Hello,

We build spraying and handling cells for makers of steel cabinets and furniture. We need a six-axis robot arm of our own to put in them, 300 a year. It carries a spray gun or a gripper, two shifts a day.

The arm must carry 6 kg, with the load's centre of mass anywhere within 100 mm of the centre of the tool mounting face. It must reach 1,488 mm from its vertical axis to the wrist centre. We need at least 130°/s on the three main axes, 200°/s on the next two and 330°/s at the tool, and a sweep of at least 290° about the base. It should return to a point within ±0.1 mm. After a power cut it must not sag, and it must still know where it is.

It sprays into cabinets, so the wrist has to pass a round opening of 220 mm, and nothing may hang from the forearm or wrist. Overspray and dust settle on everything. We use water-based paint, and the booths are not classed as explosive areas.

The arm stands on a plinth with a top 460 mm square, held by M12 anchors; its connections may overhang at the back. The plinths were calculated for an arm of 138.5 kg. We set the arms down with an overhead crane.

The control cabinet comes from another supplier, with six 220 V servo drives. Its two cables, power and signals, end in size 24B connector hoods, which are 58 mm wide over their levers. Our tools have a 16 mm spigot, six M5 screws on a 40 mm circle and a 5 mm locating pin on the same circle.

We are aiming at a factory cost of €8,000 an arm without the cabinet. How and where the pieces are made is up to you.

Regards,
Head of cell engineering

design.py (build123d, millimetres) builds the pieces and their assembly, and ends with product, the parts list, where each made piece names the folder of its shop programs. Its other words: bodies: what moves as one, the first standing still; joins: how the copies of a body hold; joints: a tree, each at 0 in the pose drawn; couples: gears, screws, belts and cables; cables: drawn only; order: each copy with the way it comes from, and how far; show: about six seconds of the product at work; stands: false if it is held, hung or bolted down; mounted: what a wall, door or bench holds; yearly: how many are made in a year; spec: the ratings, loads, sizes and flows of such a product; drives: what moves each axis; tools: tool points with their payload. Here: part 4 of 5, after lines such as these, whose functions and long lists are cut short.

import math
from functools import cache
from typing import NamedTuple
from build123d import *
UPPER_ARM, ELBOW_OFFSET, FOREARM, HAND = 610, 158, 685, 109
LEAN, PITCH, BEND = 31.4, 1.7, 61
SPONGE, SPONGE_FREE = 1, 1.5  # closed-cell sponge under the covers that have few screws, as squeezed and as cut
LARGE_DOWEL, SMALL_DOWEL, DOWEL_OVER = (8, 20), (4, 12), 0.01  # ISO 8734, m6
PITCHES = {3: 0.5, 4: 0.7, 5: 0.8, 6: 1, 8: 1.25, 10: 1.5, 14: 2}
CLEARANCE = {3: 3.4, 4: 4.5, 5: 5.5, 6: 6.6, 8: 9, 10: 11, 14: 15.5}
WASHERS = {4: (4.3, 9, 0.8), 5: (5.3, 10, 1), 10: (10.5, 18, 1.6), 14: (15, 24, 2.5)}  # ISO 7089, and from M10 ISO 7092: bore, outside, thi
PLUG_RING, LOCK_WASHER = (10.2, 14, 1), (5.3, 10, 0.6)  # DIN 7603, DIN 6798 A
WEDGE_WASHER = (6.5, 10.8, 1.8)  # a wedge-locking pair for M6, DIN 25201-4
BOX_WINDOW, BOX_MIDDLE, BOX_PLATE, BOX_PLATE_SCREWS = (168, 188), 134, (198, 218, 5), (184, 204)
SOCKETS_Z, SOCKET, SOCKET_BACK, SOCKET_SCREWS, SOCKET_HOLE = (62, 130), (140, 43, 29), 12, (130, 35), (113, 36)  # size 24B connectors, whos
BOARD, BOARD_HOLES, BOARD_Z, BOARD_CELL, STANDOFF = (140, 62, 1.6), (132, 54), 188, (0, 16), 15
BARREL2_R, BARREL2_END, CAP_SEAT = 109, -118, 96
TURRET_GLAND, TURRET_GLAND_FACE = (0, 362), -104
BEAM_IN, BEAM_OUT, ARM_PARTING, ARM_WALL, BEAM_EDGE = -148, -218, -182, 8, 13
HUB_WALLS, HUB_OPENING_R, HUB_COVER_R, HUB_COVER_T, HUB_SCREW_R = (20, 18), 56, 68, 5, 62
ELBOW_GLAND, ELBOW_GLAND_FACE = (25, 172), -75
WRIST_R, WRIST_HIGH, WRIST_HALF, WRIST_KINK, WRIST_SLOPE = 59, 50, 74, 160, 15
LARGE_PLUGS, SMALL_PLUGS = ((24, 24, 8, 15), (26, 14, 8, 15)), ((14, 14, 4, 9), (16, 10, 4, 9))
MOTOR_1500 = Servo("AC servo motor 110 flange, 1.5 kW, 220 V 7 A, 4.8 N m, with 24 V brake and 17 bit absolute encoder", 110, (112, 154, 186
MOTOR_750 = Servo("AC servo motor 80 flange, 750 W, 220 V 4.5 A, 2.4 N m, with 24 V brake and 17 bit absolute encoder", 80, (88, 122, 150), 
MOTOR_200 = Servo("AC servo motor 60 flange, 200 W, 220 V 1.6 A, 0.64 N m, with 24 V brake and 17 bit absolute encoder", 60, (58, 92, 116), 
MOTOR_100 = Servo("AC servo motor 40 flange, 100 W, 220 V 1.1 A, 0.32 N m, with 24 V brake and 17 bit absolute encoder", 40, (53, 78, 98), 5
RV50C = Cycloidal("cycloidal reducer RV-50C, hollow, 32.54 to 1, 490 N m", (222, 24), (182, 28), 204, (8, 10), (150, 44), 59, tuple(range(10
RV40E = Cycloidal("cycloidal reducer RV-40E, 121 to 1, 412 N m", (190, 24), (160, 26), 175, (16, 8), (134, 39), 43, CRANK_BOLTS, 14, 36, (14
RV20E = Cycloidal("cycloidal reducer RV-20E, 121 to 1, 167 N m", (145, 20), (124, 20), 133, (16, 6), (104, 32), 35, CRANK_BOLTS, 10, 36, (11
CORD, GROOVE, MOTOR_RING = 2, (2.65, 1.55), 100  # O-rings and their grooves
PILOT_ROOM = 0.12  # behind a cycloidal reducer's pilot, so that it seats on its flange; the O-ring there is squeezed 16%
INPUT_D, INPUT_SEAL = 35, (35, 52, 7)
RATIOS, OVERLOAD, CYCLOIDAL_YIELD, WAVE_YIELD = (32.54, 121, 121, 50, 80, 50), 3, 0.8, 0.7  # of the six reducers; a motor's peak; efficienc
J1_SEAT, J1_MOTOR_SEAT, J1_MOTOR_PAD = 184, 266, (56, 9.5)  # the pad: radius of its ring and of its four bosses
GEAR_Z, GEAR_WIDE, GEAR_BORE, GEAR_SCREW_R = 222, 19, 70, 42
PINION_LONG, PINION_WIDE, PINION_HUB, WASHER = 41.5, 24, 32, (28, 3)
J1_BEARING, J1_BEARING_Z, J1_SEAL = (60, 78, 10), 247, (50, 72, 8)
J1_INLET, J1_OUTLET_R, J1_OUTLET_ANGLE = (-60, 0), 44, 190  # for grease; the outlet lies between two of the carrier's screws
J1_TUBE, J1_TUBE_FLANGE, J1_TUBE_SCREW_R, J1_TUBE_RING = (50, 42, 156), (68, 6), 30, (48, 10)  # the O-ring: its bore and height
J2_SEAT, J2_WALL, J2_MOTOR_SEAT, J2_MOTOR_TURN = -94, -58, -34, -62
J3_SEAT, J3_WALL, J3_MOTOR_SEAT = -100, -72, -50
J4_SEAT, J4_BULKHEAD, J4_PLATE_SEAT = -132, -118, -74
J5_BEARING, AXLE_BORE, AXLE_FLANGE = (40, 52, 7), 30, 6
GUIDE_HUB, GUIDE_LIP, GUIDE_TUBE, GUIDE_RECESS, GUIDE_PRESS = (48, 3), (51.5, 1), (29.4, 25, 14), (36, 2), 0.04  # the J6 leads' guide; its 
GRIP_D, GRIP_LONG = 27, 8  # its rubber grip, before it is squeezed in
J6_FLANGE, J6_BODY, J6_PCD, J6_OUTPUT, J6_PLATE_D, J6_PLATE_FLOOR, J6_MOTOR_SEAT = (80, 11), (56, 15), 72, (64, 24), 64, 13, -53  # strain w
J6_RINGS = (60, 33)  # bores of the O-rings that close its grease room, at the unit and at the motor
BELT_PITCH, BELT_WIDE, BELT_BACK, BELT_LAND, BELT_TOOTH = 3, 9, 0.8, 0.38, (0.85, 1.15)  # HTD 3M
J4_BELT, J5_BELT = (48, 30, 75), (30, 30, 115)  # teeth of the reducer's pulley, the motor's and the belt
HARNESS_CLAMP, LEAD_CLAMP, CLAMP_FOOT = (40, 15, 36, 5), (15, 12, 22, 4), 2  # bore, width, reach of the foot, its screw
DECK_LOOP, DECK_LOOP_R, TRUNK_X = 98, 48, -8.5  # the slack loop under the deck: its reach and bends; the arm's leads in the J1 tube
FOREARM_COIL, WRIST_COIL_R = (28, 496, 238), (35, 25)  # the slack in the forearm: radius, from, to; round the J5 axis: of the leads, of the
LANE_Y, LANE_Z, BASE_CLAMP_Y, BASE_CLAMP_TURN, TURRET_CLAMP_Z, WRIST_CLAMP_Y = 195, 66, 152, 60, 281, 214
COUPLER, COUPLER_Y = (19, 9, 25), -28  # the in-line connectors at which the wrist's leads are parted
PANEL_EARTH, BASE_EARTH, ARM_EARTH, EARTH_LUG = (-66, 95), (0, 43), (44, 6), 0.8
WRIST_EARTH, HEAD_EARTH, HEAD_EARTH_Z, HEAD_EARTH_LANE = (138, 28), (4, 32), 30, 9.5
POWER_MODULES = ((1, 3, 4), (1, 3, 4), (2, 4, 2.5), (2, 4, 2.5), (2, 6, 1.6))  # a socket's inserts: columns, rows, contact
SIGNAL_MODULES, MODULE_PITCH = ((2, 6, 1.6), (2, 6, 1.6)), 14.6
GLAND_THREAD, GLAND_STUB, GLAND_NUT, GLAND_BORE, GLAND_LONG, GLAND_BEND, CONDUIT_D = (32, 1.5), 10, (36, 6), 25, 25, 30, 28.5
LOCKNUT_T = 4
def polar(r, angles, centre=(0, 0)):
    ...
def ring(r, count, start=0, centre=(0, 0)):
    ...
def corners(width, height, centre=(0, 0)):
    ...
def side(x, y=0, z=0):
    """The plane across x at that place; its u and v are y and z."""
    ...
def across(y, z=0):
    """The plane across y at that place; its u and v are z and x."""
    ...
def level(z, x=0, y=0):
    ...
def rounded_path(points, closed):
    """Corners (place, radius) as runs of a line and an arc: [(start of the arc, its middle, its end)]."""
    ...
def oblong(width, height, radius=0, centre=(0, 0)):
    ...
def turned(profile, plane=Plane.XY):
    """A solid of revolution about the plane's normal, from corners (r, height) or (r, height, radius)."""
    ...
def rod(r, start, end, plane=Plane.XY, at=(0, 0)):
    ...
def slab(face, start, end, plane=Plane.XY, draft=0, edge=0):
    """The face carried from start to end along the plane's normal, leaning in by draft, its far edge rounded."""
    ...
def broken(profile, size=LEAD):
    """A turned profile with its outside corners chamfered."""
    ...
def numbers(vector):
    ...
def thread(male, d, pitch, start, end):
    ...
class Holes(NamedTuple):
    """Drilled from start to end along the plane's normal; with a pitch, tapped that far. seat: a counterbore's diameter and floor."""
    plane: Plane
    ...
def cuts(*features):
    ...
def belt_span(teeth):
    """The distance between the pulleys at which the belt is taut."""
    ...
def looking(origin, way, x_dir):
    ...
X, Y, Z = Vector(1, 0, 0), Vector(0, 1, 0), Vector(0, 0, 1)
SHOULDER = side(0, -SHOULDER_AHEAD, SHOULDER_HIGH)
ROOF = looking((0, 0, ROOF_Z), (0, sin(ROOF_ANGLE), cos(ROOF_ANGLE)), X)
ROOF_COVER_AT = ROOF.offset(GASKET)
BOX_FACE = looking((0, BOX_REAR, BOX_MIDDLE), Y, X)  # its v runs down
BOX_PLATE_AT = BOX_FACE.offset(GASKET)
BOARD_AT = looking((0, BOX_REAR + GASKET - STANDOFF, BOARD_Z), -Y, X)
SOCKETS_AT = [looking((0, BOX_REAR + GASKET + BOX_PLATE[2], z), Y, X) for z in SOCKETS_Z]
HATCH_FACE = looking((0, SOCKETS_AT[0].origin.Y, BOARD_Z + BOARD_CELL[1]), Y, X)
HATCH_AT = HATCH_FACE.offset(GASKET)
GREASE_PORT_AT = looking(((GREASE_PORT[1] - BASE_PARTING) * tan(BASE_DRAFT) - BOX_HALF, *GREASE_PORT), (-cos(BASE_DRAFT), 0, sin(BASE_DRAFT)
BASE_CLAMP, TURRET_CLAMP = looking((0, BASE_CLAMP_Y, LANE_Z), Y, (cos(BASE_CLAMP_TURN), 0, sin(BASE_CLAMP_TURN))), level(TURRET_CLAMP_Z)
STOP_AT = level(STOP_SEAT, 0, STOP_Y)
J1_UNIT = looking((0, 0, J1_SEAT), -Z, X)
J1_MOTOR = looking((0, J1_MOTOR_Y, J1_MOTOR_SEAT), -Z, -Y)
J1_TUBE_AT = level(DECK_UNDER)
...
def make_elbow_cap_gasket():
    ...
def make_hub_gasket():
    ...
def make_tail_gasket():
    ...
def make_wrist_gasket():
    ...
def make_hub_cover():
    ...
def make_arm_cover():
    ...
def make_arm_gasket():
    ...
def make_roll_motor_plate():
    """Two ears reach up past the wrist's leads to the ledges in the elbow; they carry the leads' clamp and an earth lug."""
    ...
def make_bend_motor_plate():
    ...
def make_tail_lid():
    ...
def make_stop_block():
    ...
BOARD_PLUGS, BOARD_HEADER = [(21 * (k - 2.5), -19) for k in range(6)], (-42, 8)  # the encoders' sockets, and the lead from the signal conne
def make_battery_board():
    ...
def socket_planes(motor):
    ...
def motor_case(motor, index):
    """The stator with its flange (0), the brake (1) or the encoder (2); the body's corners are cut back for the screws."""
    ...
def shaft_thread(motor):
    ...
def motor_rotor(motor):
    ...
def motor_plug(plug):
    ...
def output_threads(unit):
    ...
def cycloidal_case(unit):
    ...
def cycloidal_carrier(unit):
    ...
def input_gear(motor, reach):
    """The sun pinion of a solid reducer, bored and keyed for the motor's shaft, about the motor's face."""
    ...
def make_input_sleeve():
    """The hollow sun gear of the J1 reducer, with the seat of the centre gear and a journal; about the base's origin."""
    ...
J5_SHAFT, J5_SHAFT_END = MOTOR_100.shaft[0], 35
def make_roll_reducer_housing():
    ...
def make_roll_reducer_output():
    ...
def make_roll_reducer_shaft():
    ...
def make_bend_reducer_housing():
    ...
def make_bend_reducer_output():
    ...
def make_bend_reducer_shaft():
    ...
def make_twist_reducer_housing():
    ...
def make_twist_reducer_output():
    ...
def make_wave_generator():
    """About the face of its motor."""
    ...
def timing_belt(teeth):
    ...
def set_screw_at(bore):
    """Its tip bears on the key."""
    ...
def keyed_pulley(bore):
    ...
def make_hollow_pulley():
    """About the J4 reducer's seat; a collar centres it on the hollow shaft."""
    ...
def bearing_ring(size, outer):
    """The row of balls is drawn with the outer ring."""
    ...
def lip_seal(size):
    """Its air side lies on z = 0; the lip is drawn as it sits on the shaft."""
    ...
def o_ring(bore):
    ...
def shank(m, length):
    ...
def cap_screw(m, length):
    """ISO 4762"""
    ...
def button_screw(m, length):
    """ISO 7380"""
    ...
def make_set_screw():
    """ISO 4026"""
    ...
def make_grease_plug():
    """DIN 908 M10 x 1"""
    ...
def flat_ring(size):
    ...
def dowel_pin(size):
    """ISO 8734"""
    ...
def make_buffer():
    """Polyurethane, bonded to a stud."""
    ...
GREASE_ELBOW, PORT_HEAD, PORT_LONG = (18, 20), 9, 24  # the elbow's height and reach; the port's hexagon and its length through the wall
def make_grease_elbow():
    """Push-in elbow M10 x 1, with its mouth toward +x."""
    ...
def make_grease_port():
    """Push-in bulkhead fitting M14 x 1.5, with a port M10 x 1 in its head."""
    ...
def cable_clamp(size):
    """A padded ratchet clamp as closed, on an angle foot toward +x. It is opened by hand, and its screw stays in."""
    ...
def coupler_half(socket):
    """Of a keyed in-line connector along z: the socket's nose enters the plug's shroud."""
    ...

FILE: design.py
def make_eye_bolt():
    """DIN 580 M10"""
    with BuildPart() as bolt:
        add(turned([*shank(10, 17), (12.5, 0), (12.5, 3.6), (2.8, 8), (0, 8)]))
        with Locations(across(0, 22.5)):
            Torus(17.5, 5)
    return bolt.part


def conduit_gland(bent):
    """Divisible M32 x 1.5 fitting for corrugated conduit, straight or bent toward +x: its halves close round the finished loom. Their seam, the swivel and the sealing grip are left out"""
    (flats, nut), r, bore = GLAND_NUT, GLAND_NUT[0] / 2 - 1, GLAND_BORE / 2
    mouth = side(GLAND_BEND, 0, nut + GLAND_BEND) if bent else level(nut)
    with BuildPart() as gland:
        add(turned(broken([(bore, -GLAND_STUB), (GLAND_THREAD[0] / 2, -GLAND_STUB), (GLAND_THREAD[0] / 2, 1), (bore, 1)], 0.5)))
        with BuildSketch():
            RegularPolygon(flats / 2, 6, major_radius=False)
            Circle(bore, mode=Mode.SUBTRACT)
        extrude(amount=nut)
        if bent:
            with BuildSketch(level(nut)):
                Circle(bore + 3)
                Circle(bore, mode=Mode.SUBTRACT)
            revolve(axis=Axis((GLAND_BEND, 0, nut), Y), revolution_arc=90)
        add(turned([(bore, 0), (r, 0), (r, GLAND_LONG - nut - 2), (r - 1.5, GLAND_LONG - nut), (CONDUIT_D / 2, GLAND_LONG - nut), (CONDUIT_D / 2, 4), (bore, 4)], mouth))
    return gland.part


LOCKNUT_THREAD = Holes(Plane.XY, [(0, 0)], 0, LOCKNUT_T, *GLAND_THREAD)


def make_locknut():
    with BuildPart() as nut:
        with BuildSketch():
            RegularPolygon(GLAND_NUT[0] / 2, 6, major_radius=False)
        extrude(amount=LOCKNUT_T)
        add(cuts(LOCKNUT_THREAD), mode=Mode.SUBTRACT)
    return nut.part


def make_lead_grip():
    """A slit rubber insert with a hole in line with each plug of the J6 motor, and one for the earth wire."""
    with BuildPart() as grip:
        with BuildSketch():
            Circle(GRIP_D / 2)
            with Locations(*[(0, J6_MOTOR_SEAT + z) for z in MOTOR_100.sockets]):
                Circle(2.5, mode=Mode.SUBTRACT)
            with Locations((HEAD_EARTH_LANE, 0)):
                Circle(1.5, mode=Mode.SUBTRACT)
        extrude(amount=GRIP_LONG)
    return grip.part


def base_socket(modules):
    """Size 24B bulkhead housing with its inserts and the pins for the hood's latches."""
    long, wide, high = SOCKET
    with BuildPart() as socket:
        with BuildSketch():
            RectangleRounded(long, wide, 4)
            with Locations(*corners(*SOCKET_SCREWS)):
                Circle(CLEARANCE[4] / 2, mode=Mode.SUBTRACT)
        extrude(amount=4)
        add(slab(oblong(long - 20, wide, 4), 4, high))
        add(slab(oblong(SOCKET_HOLE[0] - 2, SOCKET_HOLE[1] - 2, 3), -SOCKET_BACK, 0))
        add(slab(oblong(long - 28, wide - 8, 3), high - 10, high), mode=Mode.SUBTRACT)
        for k, (columns, rows, contact) in enumerate(modules):
            with Locations((MODULE_PITCH * (k - (len(modules) - 1) / 2), 0, high - 10)):
                with GridLocations(6, 27 / rows, columns, rows):
                    Hole(contact / 2, 8)
        add([rod(2.5, -wide / 2 - 4, wide / 2 + 4, Plane.XZ, (x, high - 12)) for x in (-30, 30)])
    return socket.part


STANDOFF_THREAD = Holes(Plane.XY, [(0, 0)], 0, STANDOFF, 3, PITCHES[3])


def make_standoff():
    with BuildPart() as standoff:
        add(turned(broken([(0, 0), (3.25, 0), (3.25, STANDOFF), (0, STANDOFF)], 0.44)))
        with BuildSketch():
            RegularPolygon(5.5 / 2, 6, major_radius=False, rotation=30)
        extrude(amount=STANDOFF, mode=Mode.INTERSECT)
        add(cuts(STANDOFF_THREAD), mode=Mode.SUBTRACT)
    return standoff.part


def make_earth_terminal():
    with BuildPart() as terminal:
        with BuildSketch():
            Circle(4.75)
            Rectangle(8, 3.4, align=(Align.MIN, Align.CENTER))
            Circle(2.65, mode=Mode.SUBTRACT)
        extrude(amount=EARTH_LUG)
        add(turned([(1.5, 7.3), (2.4, 7.3), (2.4, 17.8), (1.5, 17.8)], side(0, 0, 2.5)))
    return terminal.part


# ================================================================ where the small parts sit
def on(link, plane, z=0):
    return link * plane.location * Pos(0, 0, z)


def mouth(link, holes, z=None):
    """At the mouth of a tapped hole, looking out of it."""
    return link * holes.plane.location * Pos(*holes.spots[0], holes.start if z is None else z) * Rot(90 + 90 * holes.way, 0, 0)


def washer_places(link, bolts):
    return [link * place * Pos(0, 0, -bolts.washer) for place in bolts.places()]


def ring_places(unit, case, carrier):
    """The O-rings behind a reducer's case and in its output face."""
    return case * Pos(0, 0, (GROOVE[1] - PILOT_ROOM) / 2 - unit.pilot[1]), carrier * Pos(0, 0, unit.output[1] - GROOVE[1] / 2)


MOTORS = [(MOTOR_1500, on(FIXED, J1_MOTOR)), (MOTOR_1500, on(FIXED, J2_MOTOR)), (MOTOR_750, on(ELBOW, J3_MOTOR)),
          (MOTOR_200, on(ELBOW, J4_MOTOR)), (MOTOR_100, on(WRIST, J5_MOTOR)), (MOTOR_100, on(HEAD, J6_MOTOR))]
M1, M2, M3, M4, M5, M6 = (place for _, place in MOTORS)
PLUGS = [place * plane.location for motor, place in MOTORS for plane in socket_planes(motor)]
PLUG_SIZES = [plug for motor, _ in MOTORS for plug in motor.plugs]
J1_RINGS = ring_places(RV50C, on(FIXED, J1_UNIT), on(FIXED, J1_UNIT))
J2_RINGS = ring_places(RV40E, on(FIXED, J2_UNIT), on(ARM, HUBS[0]))
J3_RINGS = ring_places(RV20E, on(ELBOW, J3_UNIT), on(ARM, HUBS[1]))
INPUT_SEALS = [M2 * Pos(0, 0, J2_MOTOR_SEAT - J2_WALL - INPUT_SEAL[2] - 0.5), M3 * Pos(0, 0, J3_MOTOR_SEAT - J3_WALL - INPUT_SEAL[2] - 0.5)]
PLUG_RINGS = [on(FIXED, GREASE_PORT_AT, PORT_HEAD), mouth(FIXED, J1_PLUG_HOLE, J1_MOTOR_SEAT), mouth(FIXED, J2_PLUG_HOLE), *[mouth(ARM, hole) for hole in HUB_PLUG_HOLES], mouth(ELBOW, J3_PLUG_HOLE),
              mouth(FIXED, DECK_HOLES[2]) * Rot(0, 0, J1_OUTLET_ANGLE)]
*GREASE_PLUGS, GREASE_OUTLET = (place * Pos(0, 0, PLUG_RING[2]) for place in PLUG_RINGS)
HUB_WASHERS = [washer_places(ARM, bolts) for bolts in HUB_BOLTS]
STRAIGHT_GLANDS = [mouth(FIXED, TURRET_GLAND_HOLE), on(ARM, HUB_COVERS_AT[0], HUB_COVER_T)]
BENT_GLANDS = [on(ARM, HUB_COVERS_AT[1], HUB_COVER_T) * Rot(0, 0, -30), mouth(ELBOW, ELBOW_GLAND_HOLE)]
ROLL_PULLEY = on(ELBOW, J4_BELT_AT, -PULLEY_MIDDLE) * Pos(belt_span(J4_BELT), 0, 0) * Rot(0, 0, 180) * J4_TURNS[1]
BEND_PULLEYS = [on(WRIST, J5_BELT_AT, -PULLEY_MIDDLE) * Pos(u, 0, 0) * turn for u, turn in zip((0, belt_span(J5_BELT)), J5_TURNS)]
HEAD_BEARING = on(WRIST, AXLE_AT, AXLE_SHOULDER - J5_BEARING[2])
EARTHS = [(FIXED, PANEL_EARTH_BOLT, 0), (FIXED, BASE_EARTH_BOLT, -90), (ARM, ARM_EARTH_BOLT, 180), (ELBOW, ELBOW_EARTH_BOLT, -90), (WRIST, WRIST_EARTH_BOLT, 180), (HEAD, HEAD_EARTH_BOLT, 180)]
EARTH_TERMINALS = [mouth(link, bolts.tapped()) * Rot(0, 0, turn) for link, bolts, turn in EARTHS]
LOCK_WASHERS = [place for link, bolts, _ in EARTHS for place in washer_places(link, bolts)]
GUARD_SIDES = (WRIST, WRIST * OTHER_SIDE)
COUPLERS = [on(ELBOW, looking((0, COUPLER_Y, ELBOW_OFFSET + way * (COUPLER[1] + 1) / 2), Y * way, X)) for way in (1, -1)]  # power over encoders, and turned about so that they can't be mixed

SCREWED = {  # by body: its link, and its sets of screws
    "base": (FIXED, [STOP_BOLTS, BOX_BOLTS, SOCKET_BOLTS, STANDOFF_BOLTS, BOARD_BOLTS, HATCH_BOLTS, PANEL_EARTH_BOLT, BASE_EARTH_BOLT, BASE_CLAMP_BOLT, J1_OUTPUT_BOLTS, J1_TUBE_BOLTS]),
    "turret": (FIXED, [J1_CASE_BOLTS, J1_MOTOR_BOLTS, ROOF_BOLTS, J2_CASE_BOLTS, J2_MOTOR_BOLTS, CAP2_BOLTS, TURRET_CLAMP_BOLT]),
    "upper arm": (ARM, [*HUB_BOLTS, *HUB_COVER_BOLTS, *ARM_COVER_BOLTS, ARM_EARTH_BOLT]),
    "elbow": (ELBOW, [J3_CASE_BOLTS, J3_MOTOR_BOLTS, CAP3_BOLTS, J4_CASE_BOLTS, J4_MOTOR_BOLTS, J4_PLATE_BOLTS, ELBOW_CLAMP_BOLT, ELBOW_EARTH_BOLT, LID_BOLTS]),
    "forearm": (WRIST, [J4_RING_BOLTS, J4_SLEEVE_BOLTS, TUBE_REAR_BOLTS, TUBE_FRONT_BOLTS, J5_CASE_BOLTS, AXLE_BOLTS, J5_MOTOR_BOLTS, J5_PLATE_BOLTS, WRIST_CLAMP_BOLT, WRIST_EARTH_BOLT, *GUARDS_BOLTS[0], *GUARDS_BOLTS[1]]),
    "head": (HEAD, [J5_OUTPUT_BOLTS, J6_CASE_BOLTS, J6_MOTOR_BOLTS, HEAD_EARTH_BOLT, TAIL_BOLTS]),
    "flange": (HEAD, [FLANGE_BOLTS]),
    "J1 input": (FIXED, [GEAR_BOLTS]), "J1 rotor": (FIXED, [J1_END_BOLT]), "J2 rotor": (FIXED, [J2_END_BOLT]), "J3 rotor": (ELBOW, [J3_END_BOLT]),
    "J4 input": (ELBOW, [J4_PULLEY_BOLTS]), "J6 rotor": (HEAD, [J6_END_BOLT]),
}
SCREWS = [(bolts, link * place) for link, sets in SCREWED.values() for bolts in sets for place in bolts.places()]


def screw_places(name):
    return [place for bolts, place in SCREWS if bolts.name == name]


def screw_names(bolts):
    return [f"{bolts.name}-{k}" for k, same in enumerate([other for other, _ in SCREWS if other.name == bolts.name], 1) if same is bolts]


if __name__ == "__main__":
    stator_1500, brake_1500, encoder_1500, rotor_1500 = *[motor_case(MOTOR_1500, k) for k in range(3)], motor_rotor(MOTOR_1500)
    stator_100, brake_100, encoder_100, rotor_100 = *[motor_case(MOTOR_100, k) for k in range(3)], motor_rotor(MOTOR_100)
    large_plug, large_encoder_plug, small_plug, small_encoder_plug = [motor_plug(size) for size in (*LARGE_PLUGS, *SMALL_PLUGS)]
    input_seal, motor_ring, buffer, locknut, lock_washer = lip_seal(INPUT_SEAL), o_ring(MOTOR_RING), make_buffer(), make_locknut(), flat_ring(LOCK_WASHER)
    large_dowel, small_dowel, hub_gasket, wrist_gasket = dowel_pin(LARGE_DOWEL), dowel_pin(SMALL_DOWEL), make_hub_gasket(), make_wrist_gasket()
    standoff, grease_plug, plug_ring, eye_bolt, set_screw = make_standoff(), make_grease_plug(), flat_ring(PLUG_RING), make_eye_bolt(), make_set_screw()
    earth_terminal, harness_clamp, lead_clamp, coupler_socket, coupler_plug = make_earth_terminal(), cable_clamp(HARNESS_CLAMP), cable_clamp(LEAD_CLAMP), coupler_half(True), coupler_half(False)
    large_washer, small_washer = flat_ring(WASHERS[RV40E.output_screw]), flat_ring(WASHERS[RV20E.output_screw])
    roll_washer, bend_washer = flat_ring(WASHERS[J4_PLATE_BOLTS.m]), flat_ring(WASHERS[J5_PLATE_BOLTS.m])
    arm_gasket, arm_cover = make_arm_gasket(), make_arm_cover()
    straight_gland, bent_gland, hub_cover, wrist_cover, bend_pulley = conduit_gland(False), conduit_gland(True), make_hub_cover(), make_wrist_cover(), keyed_pulley(J5_SHAFT)
    screw = {bolts.name: (button_screw if bolts.kind == "Button screw" else cap_screw)(bolts.m, bolts.length) for _, sets in SCREWED.values() for bolts in sets}
    assembly = Compound(children=[
        FIXED * make_base(),  # Base-1
        on(FIXED, STOP_AT) * make_stop_block(),  # Stop block-1
        *[mouth(STOP_AT.location, hole) * buffer for hole in BUFFER_HOLES],  # Buffer
        *[place * large_dowel for place in (STOP_DOWEL.place(), *[ARM * dowel.place() for dowel in HUB_DOWELS])],  # Large dowel
        *[WRIST * dowel.place() * small_dowel for dowel in (TUBE_REAR_DOWEL, TUBE_FRONT_DOWEL)],  # Small dowel
        on(FIXED, BOX_FACE) * make_connector_gasket(),  # Connector gasket-1
        on(FIXED, BOX_PLATE_AT) * make_connector_plate(),  # Connector plate-1
        on(FIXED, SOCKETS_AT[0]) * base_socket(POWER_MODULES),  # Power socket-1
        on(FIXED, SOCKETS_AT[1]) * base_socket(SIGNAL_MODULES),  # Signal socket-1
        on(FIXED, HATCH_FACE) * make_hatch_gasket(),  # Hatch gasket-1
        on(FIXED, HATCH_AT) * make_battery_hatch(),  # Battery hatch-1
        *[on(FIXED, BOARD_AT, -STANDOFF) * Pos(*at) * standoff for at in BOARD_BOLTS.spots],  # Standoff
        on(FIXED, BOARD_AT) * make_battery_board(),  # Battery board-1
        *[place * earth_terminal for place in EARTH_TERMINALS],  # Earth terminal
        *[place * lock_washer for place in LOCK_WASHERS],  # Lock washer
        GREASE_OUTLET * make_grease_elbow(),  # Grease elbow-1
        on(FIXED, GREASE_PORT_AT) * make_grease_port(),  # Grease port-1
        on(FIXED, J1_TUBE_AT) * make_cable_tube(),  # Cable tube-1
        on(FIXED, J1_TUBE_AT, J1_TUBE_RING[1]) * o_ring(J1_TUBE_RING[0]),  # Cable tube O-ring-1
        on(FIXED, J1_UNIT) * cycloidal_case(RV50C),  # J1 reducer case-1
        on(FIXED, J1_UNIT) * cycloidal_carrier(RV50C),  # J1 reducer carrier-1
        FIXED * make_input_sleeve(),  # J1 reducer sun gear-1
        J1_RINGS[0] * o_ring(RV50C.rings[0]),  # J1 case O-ring-1
        J1_RINGS[1] * o_ring(RV50C.rings[1]),  # J1 output O-ring-1
        Pos(0, 0, GEAR_Z) * make_centre_gear(),  # Centre gear-1
        Pos(0, 0, J1_BEARING_Z) * bearing_ring(J1_BEARING, True),  # Gear bearing outer ring-1
        Pos(0, 0, J1_BEARING_Z) * bearing_ring(J1_BEARING, False),  # Gear bearing inner ring-1
        Pos(0, 0, J1_BEARING_BORE.steps[2][1]) * Rot(180, 0, 0) * lip_seal(J1_SEAL),  # Cable tube seal-1
        on(FIXED, PINION_AT) * make_pinion(),  # Pinion-1
        on(FIXED, PINION_AT, PINION_LONG) * make_end_washer(),  # End washer-1
        washer_places(FIXED, J1_END_BOLT)[0] * flat_ring(WEDGE_WASHER),  # Wedge lock washer-1
        FIXED * make_turret(),  # Turret-1
        on(FIXED, ROOF) * make_turret_gasket(),  # Turret gasket-1
        on(FIXED, ROOF_COVER_AT) * make_turret_cover(),  # Turret cover-1
        on(FIXED, SHOULDER, CAP_SEAT) * make_shoulder_cap_gasket(),  # Shoulder cap gasket-1
        on(FIXED, SHOULDER, CAP_SEAT + SPONGE) * make_shoulder_cap(),  # Shoulder cap-1
        *[mouth(FIXED, hole) * Rot(0, 0, 90) * eye_bolt for hole in EYE_HOLES],  # Eye bolt
        *[place * stator_1500 for place in (M1, M2)],  # Stator 1500 W
        *[place * brake_1500 for place in (M1, M2)],  # Brake 1500 W
        *[place * encoder_1500 for place in (M1, M2)],  # Encoder 1500 W
        *[place * rotor_1500 for place in (M1, M2)],  # Rotor 1500 W
        *[place * Pos(0, 0, -GROOVE[1] / 2) * motor_ring for place in (M1, M2)],  # Motor O-ring
        on(FIXED, J2_UNIT) * cycloidal_case(RV40E),  # J2 reducer case-1
        on(ARM, HUBS[0]) * cycloidal_carrier(RV40E),  # J2 reducer carrier-1
        M2 * input_gear(MOTOR_1500, 85),  # J2 reducer sun gear-1
        J2_RINGS[0] * o_ring(RV40E.rings[0]),  # J2 case O-ring-1
        J2_RINGS[1] * o_ring(RV40E.rings[1]),  # J2 output O-ring-1
        *[place * input_seal for place in INPUT_SEALS],  # Input seal
        ARM * make_upper_arm(),  # Upper arm-1
        *[place * large_washer for place in HUB_WASHERS[0]],  # Washer M14
        *[place * small_washer for place in HUB_WASHERS[1] + washer_places(FIXED, J1_OUTPUT_BOLTS)],  # Washer M10
        *[on(ARM, plane) * hub_gasket for plane in HUB_COVER_SEATS],  # Hub gasket
        *[on(ARM, plane) * hub_cover for plane in HUB_COVERS_AT],  # Hub cover
        *[on(ARM, plane, -LOCKNUT_T) * locknut for plane in HUB_COVERS_AT],  # Locknut
        *[on(ARM, plane) * arm_gasket for plane in ARM_COVER_SEATS],  # Arm gasket
        *[on(ARM, plane) * arm_cover for plane in ARM_COVERS_AT],  # Arm cover
        ELBOW * make_elbow_housing(),  # Elbow housing-1
        on(ELBOW, side(CAP_SEAT)) * make_elbow_cap_gasket(),  # Elbow cap gasket-1
        on(ELBOW, side(CAP_SEAT + SPONGE)) * make_elbow_cap(),  # Elbow cap-1
        on(ELBOW, LID_FACE) * make_elbow_gasket(),  # Elbow gasket-1
        on(ELBOW, LID_AT) * make_elbow_lid(),  # Elbow lid-1
        on(ELBOW, J3_UNIT) * cycloidal_case(RV20E),  # J3 reducer case-1
        on(ARM, HUBS[1]) * cycloidal_carrier(RV20E),  # J3 reducer carrier-1
        M3 * input_gear(MOTOR_750, 70),  # J3 reducer sun gear-1
        J3_RINGS[0] * o_ring(RV20E.rings[0]),  # J3 case O-ring-1
        J3_RINGS[1] * o_ring(RV20E.rings[1]),  # J3 output O-ring-1
        M3 * motor_case(MOTOR_750, 0),  # Stator 750 W-1
        M3 * motor_case(MOTOR_750, 1),  # Brake 750 W-1
        M3 * motor_case(MOTOR_750, 2),  # Encoder 750 W-1
        M3 * motor_rotor(MOTOR_750),  # Rotor 750 W-1
        on(ELBOW, J4_UNIT) * make_roll_reducer_housing(),  # J4 reducer housing-1
        on(ELBOW, J4_UNIT) * make_roll_reducer_output(),  # J4 reducer output-1

        on(ELBOW, J4_INPUT_AT) * make_roll_reducer_shaft(),  # J4 reducer shaft-1
        on(ELBOW, J4_INPUT_AT) * make_hollow_pulley(),  # J4 reducer pulley-1
        on(ELBOW, J4_BELT_AT) * timing_belt(J4_BELT),  # J4 belt-1
        ROLL_PULLEY * keyed_pulley(MOTOR_200.shaft[0]),  # J4 motor pulley-1
        on(ELBOW, J4_PLATE_AT) * make_roll_motor_plate(),  # Roll motor plate-1
        *[place * roll_washer for place in washer_places(ELBOW, J4_PLATE_BOLTS)],  # Washer M5
        M4 * motor_case(MOTOR_200, 0),  # Stator 200 W-1
        M4 * motor_case(MOTOR_200, 1),  # Brake 200 W-1
        M4 * motor_case(MOTOR_200, 2),  # Encoder 200 W-1
        M4 * J4_TURNS[1] * motor_rotor(MOTOR_200),  # Rotor 200 W-1
        on(WRIST, J4_RING_AT) * make_forearm_ring(),  # Forearm ring-1
        on(WRIST, J4_SLEEVE_AT) * make_cable_sleeve(),  # Cable sleeve-1
        on(WRIST, TUBE_AT) * make_forearm_tube(),  # Forearm tube-1
        WRIST * make_wrist_body(),  # Wrist body-1
        *[on(place, side(WRIST_HALF)) * wrist_gasket for place in GUARD_SIDES],  # Wrist gasket
        *[on(place, GUARD_AT) * wrist_cover for place in GUARD_SIDES],  # Wrist cover
        on(WRIST, J5_UNIT) * make_bend_reducer_housing(),  # J5 reducer housing-1
        on(HEAD, J5_UNIT) * make_bend_reducer_output(),  # J5 reducer output-1
        on(WRIST, J5_UNIT) * J5_TURNS[0] * make_bend_reducer_shaft(),  # J5 reducer shaft-1
        on(WRIST, J5_BELT_AT) * timing_belt(J5_BELT),  # J5 belt-1
        *[place * bend_pulley for place in BEND_PULLEYS],  # J5 pulley
        *[place * set_screw for place in (ROLL_PULLEY * set_screw_at(MOTOR_200.shaft[0]), *[pulley * set_screw_at(J5_SHAFT) for pulley in BEND_PULLEYS])],  # Set screw
        M5 * make_bend_motor_plate(),  # Bend motor plate-1
        *[place * bend_washer for place in washer_places(WRIST, J5_PLATE_BOLTS)],  # Washer M4
        on(WRIST, AXLE_AT) * make_stub_axle(),  # Stub axle-1
        HEAD_BEARING * bearing_ring(J5_BEARING, True),  # Head bearing outer ring-1
        HEAD_BEARING * bearing_ring(J5_BEARING, False),  # Head bearing inner ring-1
        *[place * stator_100 for place in (M5, M6)],  # Stator 100 W
        *[place * brake_100 for place in (M5, M6)],  # Brake 100 W
        *[place * encoder_100 for place in (M5, M6)],  # Encoder 100 W
        *[place * rotor_100 for place in (M5 * J5_TURNS[1], M6)],  # Rotor 100 W
        HEAD * make_wrist_head(),  # Wrist head-1
        on(HEAD, GUIDE_AT) * make_lead_guide(),  # Lead guide-1
        on(HEAD, GUIDE_AT, GUIDE_TUBE[2] - GRIP_LONG) * make_lead_grip(),  # Lead grip-1
        on(HEAD, TAIL_SEAT) * make_tail_gasket(),  # Tail gasket-1
        on(HEAD, TAIL_LID_AT) * make_tail_lid(),  # Tail lid-1
        on(HEAD, J6_PLATE_AT) * make_motor_cup(),  # Motor cup-1
        on(HEAD, J6_MOTOR, GROOVE[1] / 2) * o_ring(J6_RINGS[1]),  # J6 motor O-ring-1
        on(HEAD, J6_UNIT, GROOVE[1] / 2) * o_ring(J6_RINGS[0]),  # J6 case O-ring-1
        on(HEAD, J6_UNIT) * make_twist_reducer_housing(),  # J6 reducer housing-1
        on(HEAD, J6_UNIT) * make_twist_reducer_output(),  # J6 reducer output-1
        M6 * make_wave_generator(),  # J6 wave generator-1
        on(HEAD, FLANGE_AT) * make_tool_flange(),  # Tool flange-1
        *[place * large_plug for place in PLUGS[0:6:2]],  # Large plug
        *[place * large_encoder_plug for place in PLUGS[1:6:2]],  # Large encoder plug
        *[place * small_plug for place in PLUGS[6::2]],  # Small plug
        *[place * small_encoder_plug for place in PLUGS[7::2]],  # Small encoder plug
        *[place * grease_plug for place in GREASE_PLUGS],  # Grease plug
        *[place * plug_ring for place in PLUG_RINGS],  # Sealing ring
        *[on(FIXED, plane) * harness_clamp for plane in (BASE_CLAMP, TURRET_CLAMP)],  # Harness clamp
        *[place * lead_clamp for place in (on(ELBOW, ELBOW_CLAMP), on(WRIST, WRIST_CLAMP))],  # Lead clamp
        *[place * coupler_socket for place in COUPLERS],  # Coupler socket
        *[place * coupler_plug for place in COUPLERS],  # Coupler plug
        *[place * straight_gland for place in STRAIGHT_GLANDS],  # Straight gland
        *[place * bent_gland for place in BENT_GLANDS],  # Bent gland
        *[place * screw["Screw M3x6"] for place in screw_places("Screw M3x6")],  # Screw M3x6
        *[place * screw["Screw M3x10"] for place in screw_places("Screw M3x10")],  # Screw M3x10
        *[place * screw["Screw M3x12"] for place in screw_places("Screw M3x12")],  # Screw M3x12
        *[place * screw["Screw M3x16"] for place in screw_places("Screw M3x16")],  # Screw M3x16
        *[place * screw["Screw M3x20"] for place in screw_places("Screw M3x20")],  # Screw M3x20
        *[place * screw["Screw M4x6"] for place in screw_places("Screw M4x6")],  # Screw M4x6
        *[place * screw["Screw M4x8"] for place in screw_places("Screw M4x8")],  # Screw M4x8
        *[place * screw["Screw M4x10"] for place in screw_places("Screw M4x10")],  # Screw M4x10
        *[place * screw["Screw M4x12"] for place in screw_places("Screw M4x12")],  # Screw M4x12
        *[place * screw["Screw M4x16"] for place in screw_places("Screw M4x16")],  # Screw M4x16
        *[place * screw["Screw M4x20"] for place in screw_places("Screw M4x20")],  # Screw M4x20
        *[place * screw["Screw M5x6"] for place in screw_places("Screw M5x6")],  # Screw M5x6
        *[place * screw["Screw M5x8"] for place in screw_places("Screw M5x8")],  # Screw M5x8
        *[place * screw["Screw M5x12"] for place in screw_places("Screw M5x12")],  # Screw M5x12
        *[place * screw["Screw M5x16"] for place in screw_places("Screw M5x16")],  # Screw M5x16
        *[place * screw["Screw M5x25"] for place in screw_places("Screw M5x25")],  # Screw M5x25
        *[place * screw["Screw M6x16"] for place in screw_places("Screw M6x16")],  # Screw M6x16
        *[place * screw["Screw M6x20"] for place in screw_places("Screw M6x20")],  # Screw M6x20
        *[place * screw["Screw M6x25"] for place in screw_places("Screw M6x25")],  # Screw M6x25
        *[place * screw["Screw M6x35"] for place in screw_places("Screw M6x35")],  # Screw M6x35
        *[place * screw["Screw M8x22"] for place in screw_places("Screw M8x22")],  # Screw M8x22
        *[place * screw["Screw M8x25"] for place in screw_places("Screw M8x25")],  # Screw M8x25
        *[place * screw["Screw M8x35"] for place in screw_places("Screw M8x35")],  # Screw M8x35
        *[place * screw["Screw M8x40"] for place in screw_places("Screw M8x40")],  # Screw M8x40
        *[place * screw["Screw M10x35"] for place in screw_places("Screw M10x35")],  # Screw M10x35
        *[place * screw["Screw M10x45"] for place in screw_places("Screw M10x45")],  # Screw M10x45
        *[place * screw["Screw M14x40"] for place in screw_places("Screw M14x40")],  # Screw M14x40
        *[place * screw["Button screw M3x10"] for place in screw_places("Button screw M3x10")],  # Button screw M3x10
        *[place * screw["Painted screw M3x30"] for place in screw_places("Painted screw M3x30")],  # Painted screw M3x30
        *[place * screw["Painted screw M5x20"] for place in screw_places("Painted screw M5x20")],  # Painted screw M5x20
        *[place * screw["Painted screw M5x25"] for place in screw_places("Painted screw M5x25")],  # Painted screw M5x25
    ])


# ================================================================ harness
def point(place, *at):
    return (place * Pos(*at)).position


def heading(place, *way):
    return point(place, *(way or Z)) - place.position


def bundled(stations, offset):
    """The stations (body, corner, bend radius) of a cable that lies so far beside the middle of a bundle."""
    out, ways = [], [(b[1] - a[1]).normalized() for a, b in zip(stations, stations[1:])]
    for (body, corner, radius), before, after in zip(stations, ways[:1] + ways, ways + ways[-1:]):
        mitre = (before + after).normalized()
        shift = offset - before * (offset.dot(mitre) / before.dot(mitre))
        out.append((body, corner + shift, radius and radius - offset.dot((after - before * after.dot(before)).normalized())))
        offset = shift - after * shift.dot(after)
    return out


def cable(d, stations, finish="black rubber"):
    """Straight runs and arcs through the stations."""
    ways, through = [(b[1] - a[1]).normalized() for a, b in zip(stations, stations[1:])], []
    for (body, _, radius), (start, middle, end), before, after in zip(stations, rounded_path([s[1:] for s in stations], False), ways[:1] + ways, ways + ways[-1:]):
        spots = [(start, before), (middle, (before + after).normalized()), (end, after)] if radius else [(middle, after)]
        through += [[body, numbers(at), numbers(way)] for at, way in spots]
    return {"d": d, "finish": finish, "through": through}


def gland_corner(place):
    return point(place, 0, 0, GLAND_NUT[1] + GLAND_BEND)


LOOP_X, LOOP_R, LOOP_REACH, PANEL_Y = -365, 110, 170, BOX_PLATE_AT.origin.Y + BOX_PLATE[2] - SOCKET_BACK
J2_LOOP = [("turret", Vector(LOOP_X, *TURRET_GLAND), LOOP_R), ("turret", point(ARM, LOOP_X, 0, 0), LOOP_R)]
J3_LOOP = [("upper arm", gland_corner(BENT_GLANDS[0]) + heading(BENT_GLANDS[0], *X) * (LOOP_REACH + ELBOW_GLAND[0]), LOOP_R), ("elbow", gland_corner(BENT_GLANDS[1]) + heading(BENT_GLANDS[1], *X) * LOOP_REACH, LOOP_R)]
UNDER_DECK = [("base", Z * DECK_SEAT, 0), *[("base", Vector(a * DECK_LOOP, b * DECK_LOOP, LANE_Z), DECK_LOOP_R) for a, b in ((0, 0), (0, -1), (1, -1), (1, 1), (0, 1))], ("base", Vector(0, LANE_Y, LANE_Z), 0)]
TRUNK = [("base", Vector(TRUNK_X, 0, DECK_SEAT), 0), ("turret", Vector(TRUNK_X, *TURRET_GLAND), 50), *J2_LOOP, ("upper arm", point(ARM, ARM_PARTING, 0, 0), 35),
         ("upper arm", point(ARM, ARM_PARTING, 0, UPPER_ARM), 35), ("upper arm", gland_corner(BENT_GLANDS[0]), GLAND_BEND), *J3_LOOP, ("elbow", gland_corner(BENT_GLANDS[1]), GLAND_BEND), ("elbow", point(ELBOW, -45, *ELBOW_GLAND), 0)]
PLUG_TOPS = [point(place, 0, 0, size[3]) for place, size in zip(PLUGS, PLUG_SIZES)]
CABLE_SIZES = (9, 6, 9, 6, 7, 6, 5, 5, 5, 5, 5, 5)  # power and encoder, J1 to J6
EARTH_D, EARTH_BEND = 3, 10
WRIST_LANES = [(x, z) for x in (3.5, -3.5) for z in (3.5, -3.5)]


def under_deck(x, y):
    """From the way through the drum, round the slack loop, to that place in the J1 tube."""
    return bundled(UNDER_DECK, Vector(x, y, 0))[:0:-1]


def plug_side(k, out):
    """Where a lead enters its plug from the side."""
    return point(PLUGS[k], 0, 0, PLUG_SIZES[k][3] / 2) + out * PLUG_SIZES[k][0] / 2


def from_panel(k, in_tube):
    """Power leads start at the lower socket and encoder leads at the board; they meet in the way through the drum."""
    bend, x, ((_, lane, _), *loop) = 3.2 * CABLE_SIZES[k], BOARD_PLUGS[5 - k // 2][0], under_deck(*in_tube)
    if k % 2 == 0:
        return [("base", Vector(0.9 * x, PANEL_Y, SOCKETS_Z[0]), 0), ("base", Vector(0.9 * x, PANEL_Y - 25, SOCKETS_Z[0]), bend), ("base", lane, bend), *loop]
    start = point(BOARD_AT.location, *BOARD_PLUGS[5 - k // 2], BOARD[2])
    return [("base", start, 0), ("base", start - Y * 40, bend), ("base", Vector(x, start.Y - 40, LANE_Z + 22), bend), ("base", lane, bend), *loop]


def turret_lead(k):
    """To the J1 and J2 motors."""
    x, y, bend, top = *((7.5, 5.5), (5, 14.5), (7.5, -5.5), (5, -14.5))[k], 3.2 * CABLE_SIZES[k], PLUG_TOPS[k]
    out = heading(PLUGS[k])
    rest = [[Vector(x, y, top.Z - 60), top + out * 34], [Vector(x, y, 290), Vector(-14, 0, 370), top + out * 32],
            [Vector(x, y, 335), top + out * 75], [Vector(x, y, 312), Vector(55, -85, 385), top + out * 58 - X * 70, top + out * 58]][k]
    return [*from_panel(k, (x, y)), *[("turret", at, bend) for at in rest], ("turret", top, 0)]


def arm_lead(k):
    """Up the trunk to the elbow: to the motors of J3 and J4, and to the couplers for J5 and J6."""
    bend, top, (u, v) = 3.2 * CABLE_SIZES[k], PLUG_TOPS[k], ((0, 0), *ring(7.5, 7))[k - 4]
    trunk, out = bundled(TRUNK, Vector(u, v, 0)), heading(PLUGS[k])
    ahead = lambda far: ("elbow", trunk[-1][1] + X * far, bend)
    if k < 6:  # J3: down behind the J4 motor, and into the side of the plug
        x, top = 10 + 12 * (k - 4), plug_side(k, heading(ELBOW))
        rest = [ahead(45 + x), *[("elbow", at, bend) for at in (point(ELBOW, x, 57, 135), point(ELBOW, x, 57, 56), top + heading(ELBOW) * 22)], ("elbow", top, 0)]
    elif k < 8:
        rest = [ahead(8), ("elbow", top + out * 22, bend), ("elbow", top, 0)]
    else:
        x, z = WRIST_LANES[k - 8]
        rest = [ahead(25 + x), *[("elbow", point(ELBOW, x, COUPLER_Y + COUPLER[2] / 2 + y, ELBOW_OFFSET + z), r) for y, r in ((10, bend), (0, 0))]]
    return [*from_panel(k, (TRUNK_X + u, v)), *trunk[1:-1], *rest]


def forearm_coil(x, z, r, bend):
    """From the elbow's clamp to the wrist's: two loose turns in the forearm tube take up J4."""
    (_, rear, front), lane, phase = FOREARM_COIL, math.hypot(x, z), math.degrees(math.atan2(z, x))
    turns = [(*polar(lane + (r - lane) * min(k, 12 - k, 2) / 2, [phase + 60 * k])[0], rear + (front - rear) * k / 12) for k in range(13)]
    return [("elbow", point(ELBOW, x, J4_PLATE_SEAT, ELBOW_OFFSET + z), 0), *[("forearm", point(WRIST, u, y, v), bend) for u, v, y in turns], ("forearm", point(WRIST, x, WRIST_CLAMP_Y - 11, z), bend)]


def wrist_coil(y, z, r, outer_x, inner_x, bend):
    """From the tray under the free cover to that hole of the head's grip: a loose turn that winds up as J5 bends."""
    first = math.ceil((math.degrees(math.atan2(z, y)) % 360 + BEND - 22.5) / 45)
    spots = polar(r, [22.5 + 45 * k for k in range(13, first - 1, -1)])
    turn = [point(WRIST, outer_x + (inner_x - outer_x) * k / (len(spots) - 1), *at) for k, at in enumerate(spots)]
    return [*[("forearm", at, bend) for at in (point(WRIST, outer_x, 55, spots[0][1]), *turn)], ("head", point(HEAD, inner_x, y, z), bend)]


def wrist_lead(k):
    """From the couplers through both clamps to the motors of J5 and J6."""
    bend, (x, z) = 3.2 * CABLE_SIZES[k], WRIST_LANES[k - 8]
    if k < 10:  # J5: into the side of the plug
        out = heading(WRIST) * math.copysign(1, z)
        top = plug_side(k, out)
        rest = [("forearm", at, bend) for at in (top + out * 20 + heading(PLUGS[k]) * 31, top + out * 20)] + [("forearm", top, 0)]
    else:  # J6: out into the tray under the free cover, round the J5 axis, and in through the head's grip
        coil = wrist_coil(0, J6_MOTOR_SEAT + MOTOR_100.sockets[k - 10], WRIST_COIL_R[0], *((-62, -62), (-67.5, -73))[k - 10], bend)
        rest = [*[("forearm", point(WRIST, *at, z), bend) for at in ((-44, 153), (-64, 120))], *coil, ("head", PLUG_TOPS[k], 0)]
    return [("elbow", point(ELBOW, x, COUPLER_Y - COUPLER[2] / 2, ELBOW_OFFSET + z), 0), *forearm_coil(x, z, FOREARM_COIL[0], bend), *rest]


def earth_wires():
    """From the power socket's earth to the connector plate, the base and the upper arm, and on from lug to lug to the head."""
    (panel, base, arm, elbow, wrist, head), (u, v) = [point(place, 15, 0, 2.5) for place in EARTH_TERMINALS], ring(9.5, 14)[11]
    start = [Vector(x, PANEL_Y, SOCKETS_Z[0] + z) for x, z in ((-14, 8), (0, 10), (0, -10))]
    trunk, ((_, lane, _), *loop) = bundled(TRUNK, Vector(u, v, 0)), under_deck(TRUNK_X + u, v)
    before = lambda k, far: point(EARTH_TERMINALS[k], 15 + far, 0, 2.5)
    run = lambda body, *corners: [(body, at, EARTH_BEND) for at in corners]
    in_elbow, in_wrist, in_head = [lambda *corners, body=body, link=link: run(body, *[point(link, *at) for at in corners]) for body, link in (("elbow", ELBOW), ("forearm", WRIST), ("head", HEAD))]
    lug_x, beside_motor = -LEAD_CLAMP[2], -MOTOR_100.square / 2 - 3
    return [[("base", panel, 0), *run("base", panel + X * 20, panel + Vector(20, -28, 0), start[0] - Y * 22), ("base", start[0], 0)],
            [("base", base, 0), *run("base", base + Y * 9, Vector(0, 85, 98), Vector(0, LANE_Y, 98), start[1] - Y * 22), ("base", start[1], 0)],
            [("base", start[2], 0), *run("base", start[2] - Y * 22, lane), *loop, *trunk[1:4], *run("upper arm", before(2, ARM_EARTH[0] - 23)), ("upper arm", arm, 0)],
            [("upper arm", arm, 0), *run("upper arm", before(2, 15), point(ARM, ARM_PARTING, 10, 20)), *trunk[5:-1], *run("elbow", trunk[-1][1] + X * 20), *in_elbow((lug_x, -40, 198)), *run("elbow", before(3, 25)), ("elbow", elbow, 0)],
            [("elbow", elbow, 0), *run("elbow", before(3, 13)), *in_elbow((lug_x, -45, 186), (lug_x, -45, ELBOW_OFFSET), (0, -45, ELBOW_OFFSET)), *forearm_coil(0, 0, FOREARM_COIL[0] / 2, EARTH_BEND),
             *in_wrist((-50, 158, 0), (-70, 130, 0), (-70, 88, 0)), *run("forearm", before(4, 35)), ("forearm", wrist, 0)],
            [("forearm", wrist, 0), *run("forearm", before(4, 14)), *in_wrist((-78, 90, 10)), *wrist_coil(HEAD_EARTH_LANE, 0, WRIST_COIL_R[1], -78, -82, EARTH_BEND),
             *in_head((beside_motor, HEAD_EARTH_LANE, 0), (beside_motor, HEAD_EARTH[1], HEAD_EARTH_Z + 2.5)), ("head", head, 0)]]


def grease_tube():
    start, end = point(GREASE_OUTLET, GREASE_ELBOW[1] - 12, 0, GREASE_ELBOW[0]), point(GREASE_PORT_AT.location, 0, 0, 12 - PORT_LONG)
    corner = end - GREASE_PORT_AT.z_dir * 40
    return [("base", start, 0), *[("base", at, 30) for at in (start + heading(GREASE_OUTLET, *X) * 55, Vector(corner.X, 120, corner.Z), corner)], ("base", end, 0)]


def conduit(start, loop, end, bodies):
    return cable(CONDUIT_D, [(bodies[0], start, 0), *loop, (bodies[1], end, 0)], "black plastic")


HEADER = point(BOARD_AT.location, *BOARD_HEADER, BOARD[2])
SIGNALS = Vector(HEADER.X, PANEL_Y, SOCKETS_Z[1])


# ================================================================ the product
GREEN, BLACK = "#62cc28 paint", "blackened steel"
ALUMINIUM_CASTING, SHEET, PLATE_STEEL, GEAR_STEEL = "aluminium A356", "aluminium 5052-H32", "structural steel S355", "case-hardening steel 16MnCr5"
MADE = {
    "Base": (ALUMINIUM_CASTING, GREEN), "Turret": (ALUMINIUM_CASTING, GREEN), "Shoulder cap": (ALUMINIUM_CASTING, GREEN), "Turret cover": (ALUMINIUM_CASTING, GREEN),
    "Upper arm": (ALUMINIUM_CASTING, GREEN), "Elbow housing": (ALUMINIUM_CASTING, GREEN), "Elbow cap": (ALUMINIUM_CASTING, GREEN), "Elbow lid": (ALUMINIUM_CASTING, GREEN),
    "Forearm tube": (ALUMINIUM_CASTING, GREEN), "Wrist body": (ALUMINIUM_CASTING, GREEN), "Wrist cover": (ALUMINIUM_CASTING, GREEN), "Wrist head": (ALUMINIUM_CASTING, GREEN),
    "Centre gear": (GEAR_STEEL, "ground steel"), "Pinion": (GEAR_STEEL, "ground steel"), "End washer": ("mild steel S235", BLACK), "Cable tube": ("steel C45", "ground steel"),
    "Stop block": ("mild steel S235", GREEN), "Connector plate": (SHEET, GREEN), "Hub cover": (SHEET, GREEN), "Tail lid": (SHEET, GREEN),
    "Roll motor plate": (PLATE_STEEL, "zinc steel"), "Bend motor plate": (PLATE_STEEL, "zinc steel"), "Forearm ring": ("aluminium 6061-T6", "aluminium"), "Cable sleeve": ("acetal (POM)", "white plastic"),
    "Stub axle": ("steel C45", BLACK), "Motor cup": ("aluminium 6061-T6", GREEN), "Tool flange": ("steel C45", BLACK), "Battery board": ("FR4", "green plastic"),
    "Connector gasket": ("rubber NBR", "black rubber"), "Turret gasket": ("rubber NBR", "black rubber"), "Elbow gasket": ("rubber NBR", "black rubber"),
    "Battery hatch": (SHEET, GREEN), "Hatch gasket": ("rubber NBR", "black rubber"), "Hub gasket": ("rubber NBR", "black rubber"), "Arm cover": (SHEET, GREEN), "Arm gasket": ("rubber NBR", "black rubber"), "Lead guide": ("aluminium 6061-T6", "aluminium"),
    **{name: ("foam", "black rubber") for name in ("Shoulder cap gasket", "Elbow cap gasket", "Wrist gasket", "Tail gasket")},  # closed-cell NBR
}
MOTOR_PARTS = ("Stator", "Rotor", "Brake", "Encoder")
J4_REDUCER, J5_REDUCER = "strain wave reducer, unit 25 with hollow shaft, 50 to 1, 39 N m", "strain wave reducer, unit 17 with input shaft, 80 to 1, 22 N m"
J6_REDUCER = "strain wave reducer, unit 17 with tool face, 50 to 1, 16 N m"


def bought(name, material, finish, grams, *threads, **more):
    return {"bought": name, "material": material, "finish": finish, "grams": grams, **({"threads": [t for group in threads for t in group]} if threads else {}), **more}


def male(d, pitch, long):
    return [thread(True, d, pitch, (0, 0, 0), (0, 0, -long))]


def motor_pieces(motor, power):
    finishes = ("black paint", "bright steel", "black paint", "dark grey plastic")
    return {f"{part} {power} W": bought(motor.name, "steel", finish, grams, *[shaft_thread(motor).threads()] * (part == "Rotor")) for part, finish, grams in zip(MOTOR_PARTS, finishes, motor.grams)}


def cycloidal_pieces(unit, axis, *sun_threads):
    return {f"{axis} reducer case": bought(unit.name, "alloy steel", "grey steel", unit.grams[0]),
            f"{axis} reducer carrier": bought(unit.name, "alloy steel", "bright steel", unit.grams[1], output_threads(unit).threads()),
            f"{axis} reducer sun gear": bought(unit.name, "alloy steel", "ground steel", unit.grams[2], *sun_threads),
            f"{axis} case O-ring": {"bought": f"ORING {unit.rings[0]}x{CORD}"}, f"{axis} output O-ring": {"bought": f"ORING {unit.rings[1]}x{CORD}"}}


def belt_piece(teeth, grams):
    return bought(f"timing belt round-tooth 3 mm, {BELT_WIDE} wide, endless, {teeth[2] * BELT_PITCH} long, {teeth[2]} teeth", "rubber", "black rubber", grams, flexible=True)


def pulley_piece(teeth, bore, grams, *threads):
    return bought(f"timing pulley HTD 3M, {teeth} teeth, {BELT_WIDE} mm belt, bore {bore}", "aluminium 6061", "aluminium", grams, *threads)


def copies(piece, *which):
    return [f"{piece}-{k}" for k in which]


def singles(*pieces):
    return [f"{piece}-1" for piece in pieces]


def motor_copies(axis, *parts):
    power, copy = ((1500, 1), (1500, 2), (750, 1), (200, 1), (100, 1), (100, 2))[axis - 1]
    return [f"{part} {power} W-{copy}" for part in parts or ("Stator", "Brake", "Encoder")]


def plug_copies(axis):
    return [f"{'Large' if axis < 4 else 'Small'} {kind}-{(axis - 1) % 3 + 1}" for kind in ("plug", "encoder plug")]


def earth_copies(*which):
    return copies("Earth terminal", *which) + copies("Lock washer", *which)


def washer_copies(bolts):
    return copies(f"Washer M{bolts.m}", *range(1, len(bolts.spots) + 1))


DECK_WASHERS = copies("Washer M10", *range(7, 16))  # they follow the six in the elbow's hub


def socket_owner(axis, k):
    motor = MOTORS[axis - 1][0]
    return motor_copies(axis)[sum(end < motor.sockets[k] for end in motor.ends)]


BODIES = {
    "base": singles("Base", "Stop block", "Connector gasket", "Connector plate", "Battery board", "Large dowel", "Cable tube", "Cable tube O-ring", "J1 reducer carrier", "J1 output O-ring", "Grease plug")
    + singles("Power socket", "Signal socket", "Hatch gasket", "Battery hatch", "Grease elbow", "Grease port", "Harness clamp") + copies("Sealing ring", 1, 7) + copies("Standoff", 1, 2, 3, 4)
    + copies("Buffer", 1, 2) + earth_copies(1, 2) + DECK_WASHERS,
    "turret": singles("Turret", "Turret gasket", "Turret cover", "Shoulder cap", "Shoulder cap gasket", "J1 reducer case", "J1 case O-ring", "Gear bearing outer ring", "Cable tube seal", "J2 reducer case", "J2 case O-ring", "Input seal", "Straight gland")
    + motor_copies(1) + motor_copies(2) + plug_copies(1) + plug_copies(2) + copies("Motor O-ring", 1, 2) + copies("Eye bolt", 1, 2, 3) + copies("Grease plug", 2, 3) + copies("Sealing ring", 2, 3) + ["Harness clamp-2"],
    "upper arm": singles("Upper arm", "J2 reducer carrier", "J2 output O-ring", "J3 reducer carrier", "J3 output O-ring", "Bent gland") + copies("Hub cover", 1, 2) + copies("Grease plug", 4, 5)
    + copies("Sealing ring", 4, 5) + washer_copies(HUB_BOLTS[0]) + washer_copies(HUB_BOLTS[1]) + ["Straight gland-2"]
    + copies("Arm cover", 1, 2) + copies("Arm gasket", 1, 2) + copies("Hub gasket", 1, 2) + copies("Locknut", 1, 2) + copies("Large dowel", 2, 3) + earth_copies(3),
    "elbow": singles("Elbow housing", "Elbow cap", "Elbow cap gasket", "Elbow gasket", "Elbow lid", "J3 reducer case", "J3 case O-ring", "J4 reducer housing", "Roll motor plate", "J4 belt")
    + motor_copies(3) + motor_copies(4) + plug_copies(3) + plug_copies(4) + copies("Coupler socket", 1, 2) + copies("Coupler plug", 1, 2)
    + ["Input seal-2", "Grease plug-6", "Sealing ring-6", "Bent gland-2", "Lead clamp-1"] + earth_copies(4) + washer_copies(J4_PLATE_BOLTS),
    "forearm": singles("J4 reducer output", "Forearm ring", "Cable sleeve", "Forearm tube", "Wrist body", "J5 reducer housing", "J5 belt", "Bend motor plate", "Stub axle", "Head bearing inner ring")
    + motor_copies(5) + plug_copies(5) + copies("Wrist cover", 1, 2) + copies("Wrist gasket", 1, 2) + copies("Small dowel", 1, 2) + ["Lead clamp-2"] + earth_copies(5) + washer_copies(J5_PLATE_BOLTS),
    "head": singles("J5 reducer output", "Wrist head", "Head bearing outer ring", "Tail lid", "Tail gasket", "Lead guide", "Lead grip", "Motor cup", "J6 reducer housing", "J6 case O-ring", "J6 motor O-ring")
    + motor_copies(6) + plug_copies(6) + earth_copies(6),
    "flange": singles("J6 reducer output", "Tool flange"),
    "J1 input": singles("J1 reducer sun gear", "Centre gear", "Gear bearing inner ring"),
    "J1 rotor": motor_copies(1, "Rotor") + singles("Pinion", "End washer", "Wedge lock washer"),
    "J2 rotor": motor_copies(2, "Rotor") + singles("J2 reducer sun gear"),
    "J3 rotor": motor_copies(3, "Rotor") + singles("J3 reducer sun gear"),
    "J4 input": singles("J4 reducer shaft", "J4 reducer pulley"),
    "J4 rotor": motor_copies(4, "Rotor") + singles("J4 motor pulley", "Set screw"),
    "J5 input": singles("J5 reducer shaft", "J5 pulley") + ["Set screw-2"],
    "J5 rotor": motor_copies(5, "Rotor") + ["J5 pulley-2", "Set screw-3"],
    "J6 rotor": motor_copies(6, "Rotor") + singles("J6 wave generator"),
}


def hinge(name, carrier, body, place, axis, limits=None, pose=0):
    return {"name": name, "type": "hinge", "on": carrier, "moves": body, "at": numbers(place.position), "axis": numbers(axis), **({"range": [round(end - pose, 1) for end in limits]} if limits else {})}


def reducer(follower, axis, hand, *between):
    return {"follows": follower, "drive": f"J{axis}", "ratio": hand * RATIOS[axis - 1], "between": singles(*between), "unit": True}


def drive(axis, rated, peak, speed, stage=1):
    """The lesser of what the motor gives through a first stage and the reducer, and of what the reducer bears."""
    given = MOTORS[axis - 1][0].torque * stage * RATIOS[axis - 1] * (CYCLOIDAL_YIELD if axis < 4 else WAVE_YIELD)
    return {"joint": f"J{axis}", "by": motor_copies(axis, "Stator", "Rotor"), "rated": int(min(given, rated)), "peak": int(min(OVERLOAD * given, peak)), "speed": speed, "brake": True}


def put(names, way=None, travel=150):
    step = {"put": [names] if isinstance(names, str) else names}
    return step if way is None else {**step, "from": numbers(way), "travel": travel}


def threaded_in(names, *moves):
    return {"put": [names] if isinstance(names, str) else names, "path": [numbers(move) for move in moves]}


def screw_in(bolts, travel=None):
    return put(screw_names(bolts), heading(next(place for other, place in SCREWS if other is bolts)), travel or bolts.length + 10)


def beside_tube(bolts):
    """The screws of a forearm flange come in from each side of the tube."""
    places = [place for other, place in SCREWS if other is bolts]
    return [threaded_in([name for name, place in zip(screw_names(bolts), places) if way * place.position.X > 0], heading(places[0]) * (bolts.length + 5), X * (120 * way)) for way in (1, -1)]


def plug_in(axis, way):
    return threaded_in(plug_copies(axis), heading(PLUGS[2 * axis - 1]) * 10, way)


def plugged(k, way, travel=150):
    return put(f"Sealing ring-{k}", way, travel), put(f"Grease plug-{k}", way, travel)


def on_washers(bolts, washers, travel=150):
    """Each screw carries its washer in."""
    way, steps = heading(next(place for other, place in SCREWS if other is bolts)), []
    for screw, washer in zip(screw_names(bolts), washers):
        steps += [group(f"washered {screw}", put(screw), put(washer, -way, bolts.length + 10)), put(f"@washered {screw}", way, travel)]
    return steps


def earthed(k, travel=150):
    return put(f"Earth terminal-{k}", heading(EARTH_TERMINALS[k - 1]), travel), *on_washers(EARTHS[k - 1][1], [f"Lock washer-{k}"], travel)


def hub_closed(k, gland):
    return group(f"hub cover {k}", put(f"Hub cover-{k}"), put(gland, -X, 60), put(f"Locknut-{k}", X, 30)), put(f"Hub gasket-{k}", -X), put(f"@hub cover {k}", -X), screw_in(HUB_COVER_BOLTS[k - 1])


def belt_on(belt):
    return {"put": [belt], "in_place": "wound"}


def group(name, *steps):
    return {"group": name, "steps": list(steps)}


def whole_motor(axis):
    return put(motor_copies(axis, *MOTOR_PARTS))


FORWARD, UP, TOOL = heading(ELBOW, *-Y), heading(ELBOW), heading(HEAD, *-Z)
ORDER = [
    group("J1 reducer", put(singles("J1 reducer case", "J1 reducer carrier", "J1 reducer sun gear")), put("J1 case O-ring-1", Z), put("J1 output O-ring-1", -Z), put("Centre gear-1", Z), screw_in(GEAR_BOLTS),
          put(singles("Gear bearing outer ring", "Gear bearing inner ring"), Z)),
    group("turret", put("Turret-1"), put("Cable tube seal-1", -Z), put("@J1 reducer", -Z), screw_in(J1_CASE_BOLTS), put(copies("Eye bolt", 1, 2, 3), Z, 20), *plugged(2, Z, 350),
          put("Harness clamp-2", Z, 350), screw_in(TURRET_CLAMP_BOLT, 350)),
    group("cable tube", put("Cable tube-1"), put("Cable tube O-ring-1", Z, 170)),

    group("pedestal", put("Base-1"), put("Sealing ring-7", -Z), put("Grease elbow-1", -Z), put("Large dowel-1", Z, 30), put("Stop block-1", Z, 60), screw_in(STOP_BOLTS),
          put("Buffer-1", X, 30), put("Buffer-2", -X, 30), put("@turret", Z, 200), *on_washers(J1_OUTPUT_BOLTS, DECK_WASHERS, 170), put("@cable tube", -Z, 300), screw_in(J1_TUBE_BOLTS, 150),
          put("Grease port-1", GREASE_PORT_AT.z_dir, 60), *plugged(1, GREASE_PORT_AT.z_dir, 30),
          *earthed(2), put("Harness clamp-1", Y, 200), screw_in(BASE_CLAMP_BOLT, 200)),
    put("@pedestal"),
    group("J1 motor", whole_motor(1), put("Motor O-ring-1", -Z), put("Pinion-1", -Z), put("End washer-1", -Z), *on_washers(J1_END_BOLT, singles("Wedge lock washer"), 30)),
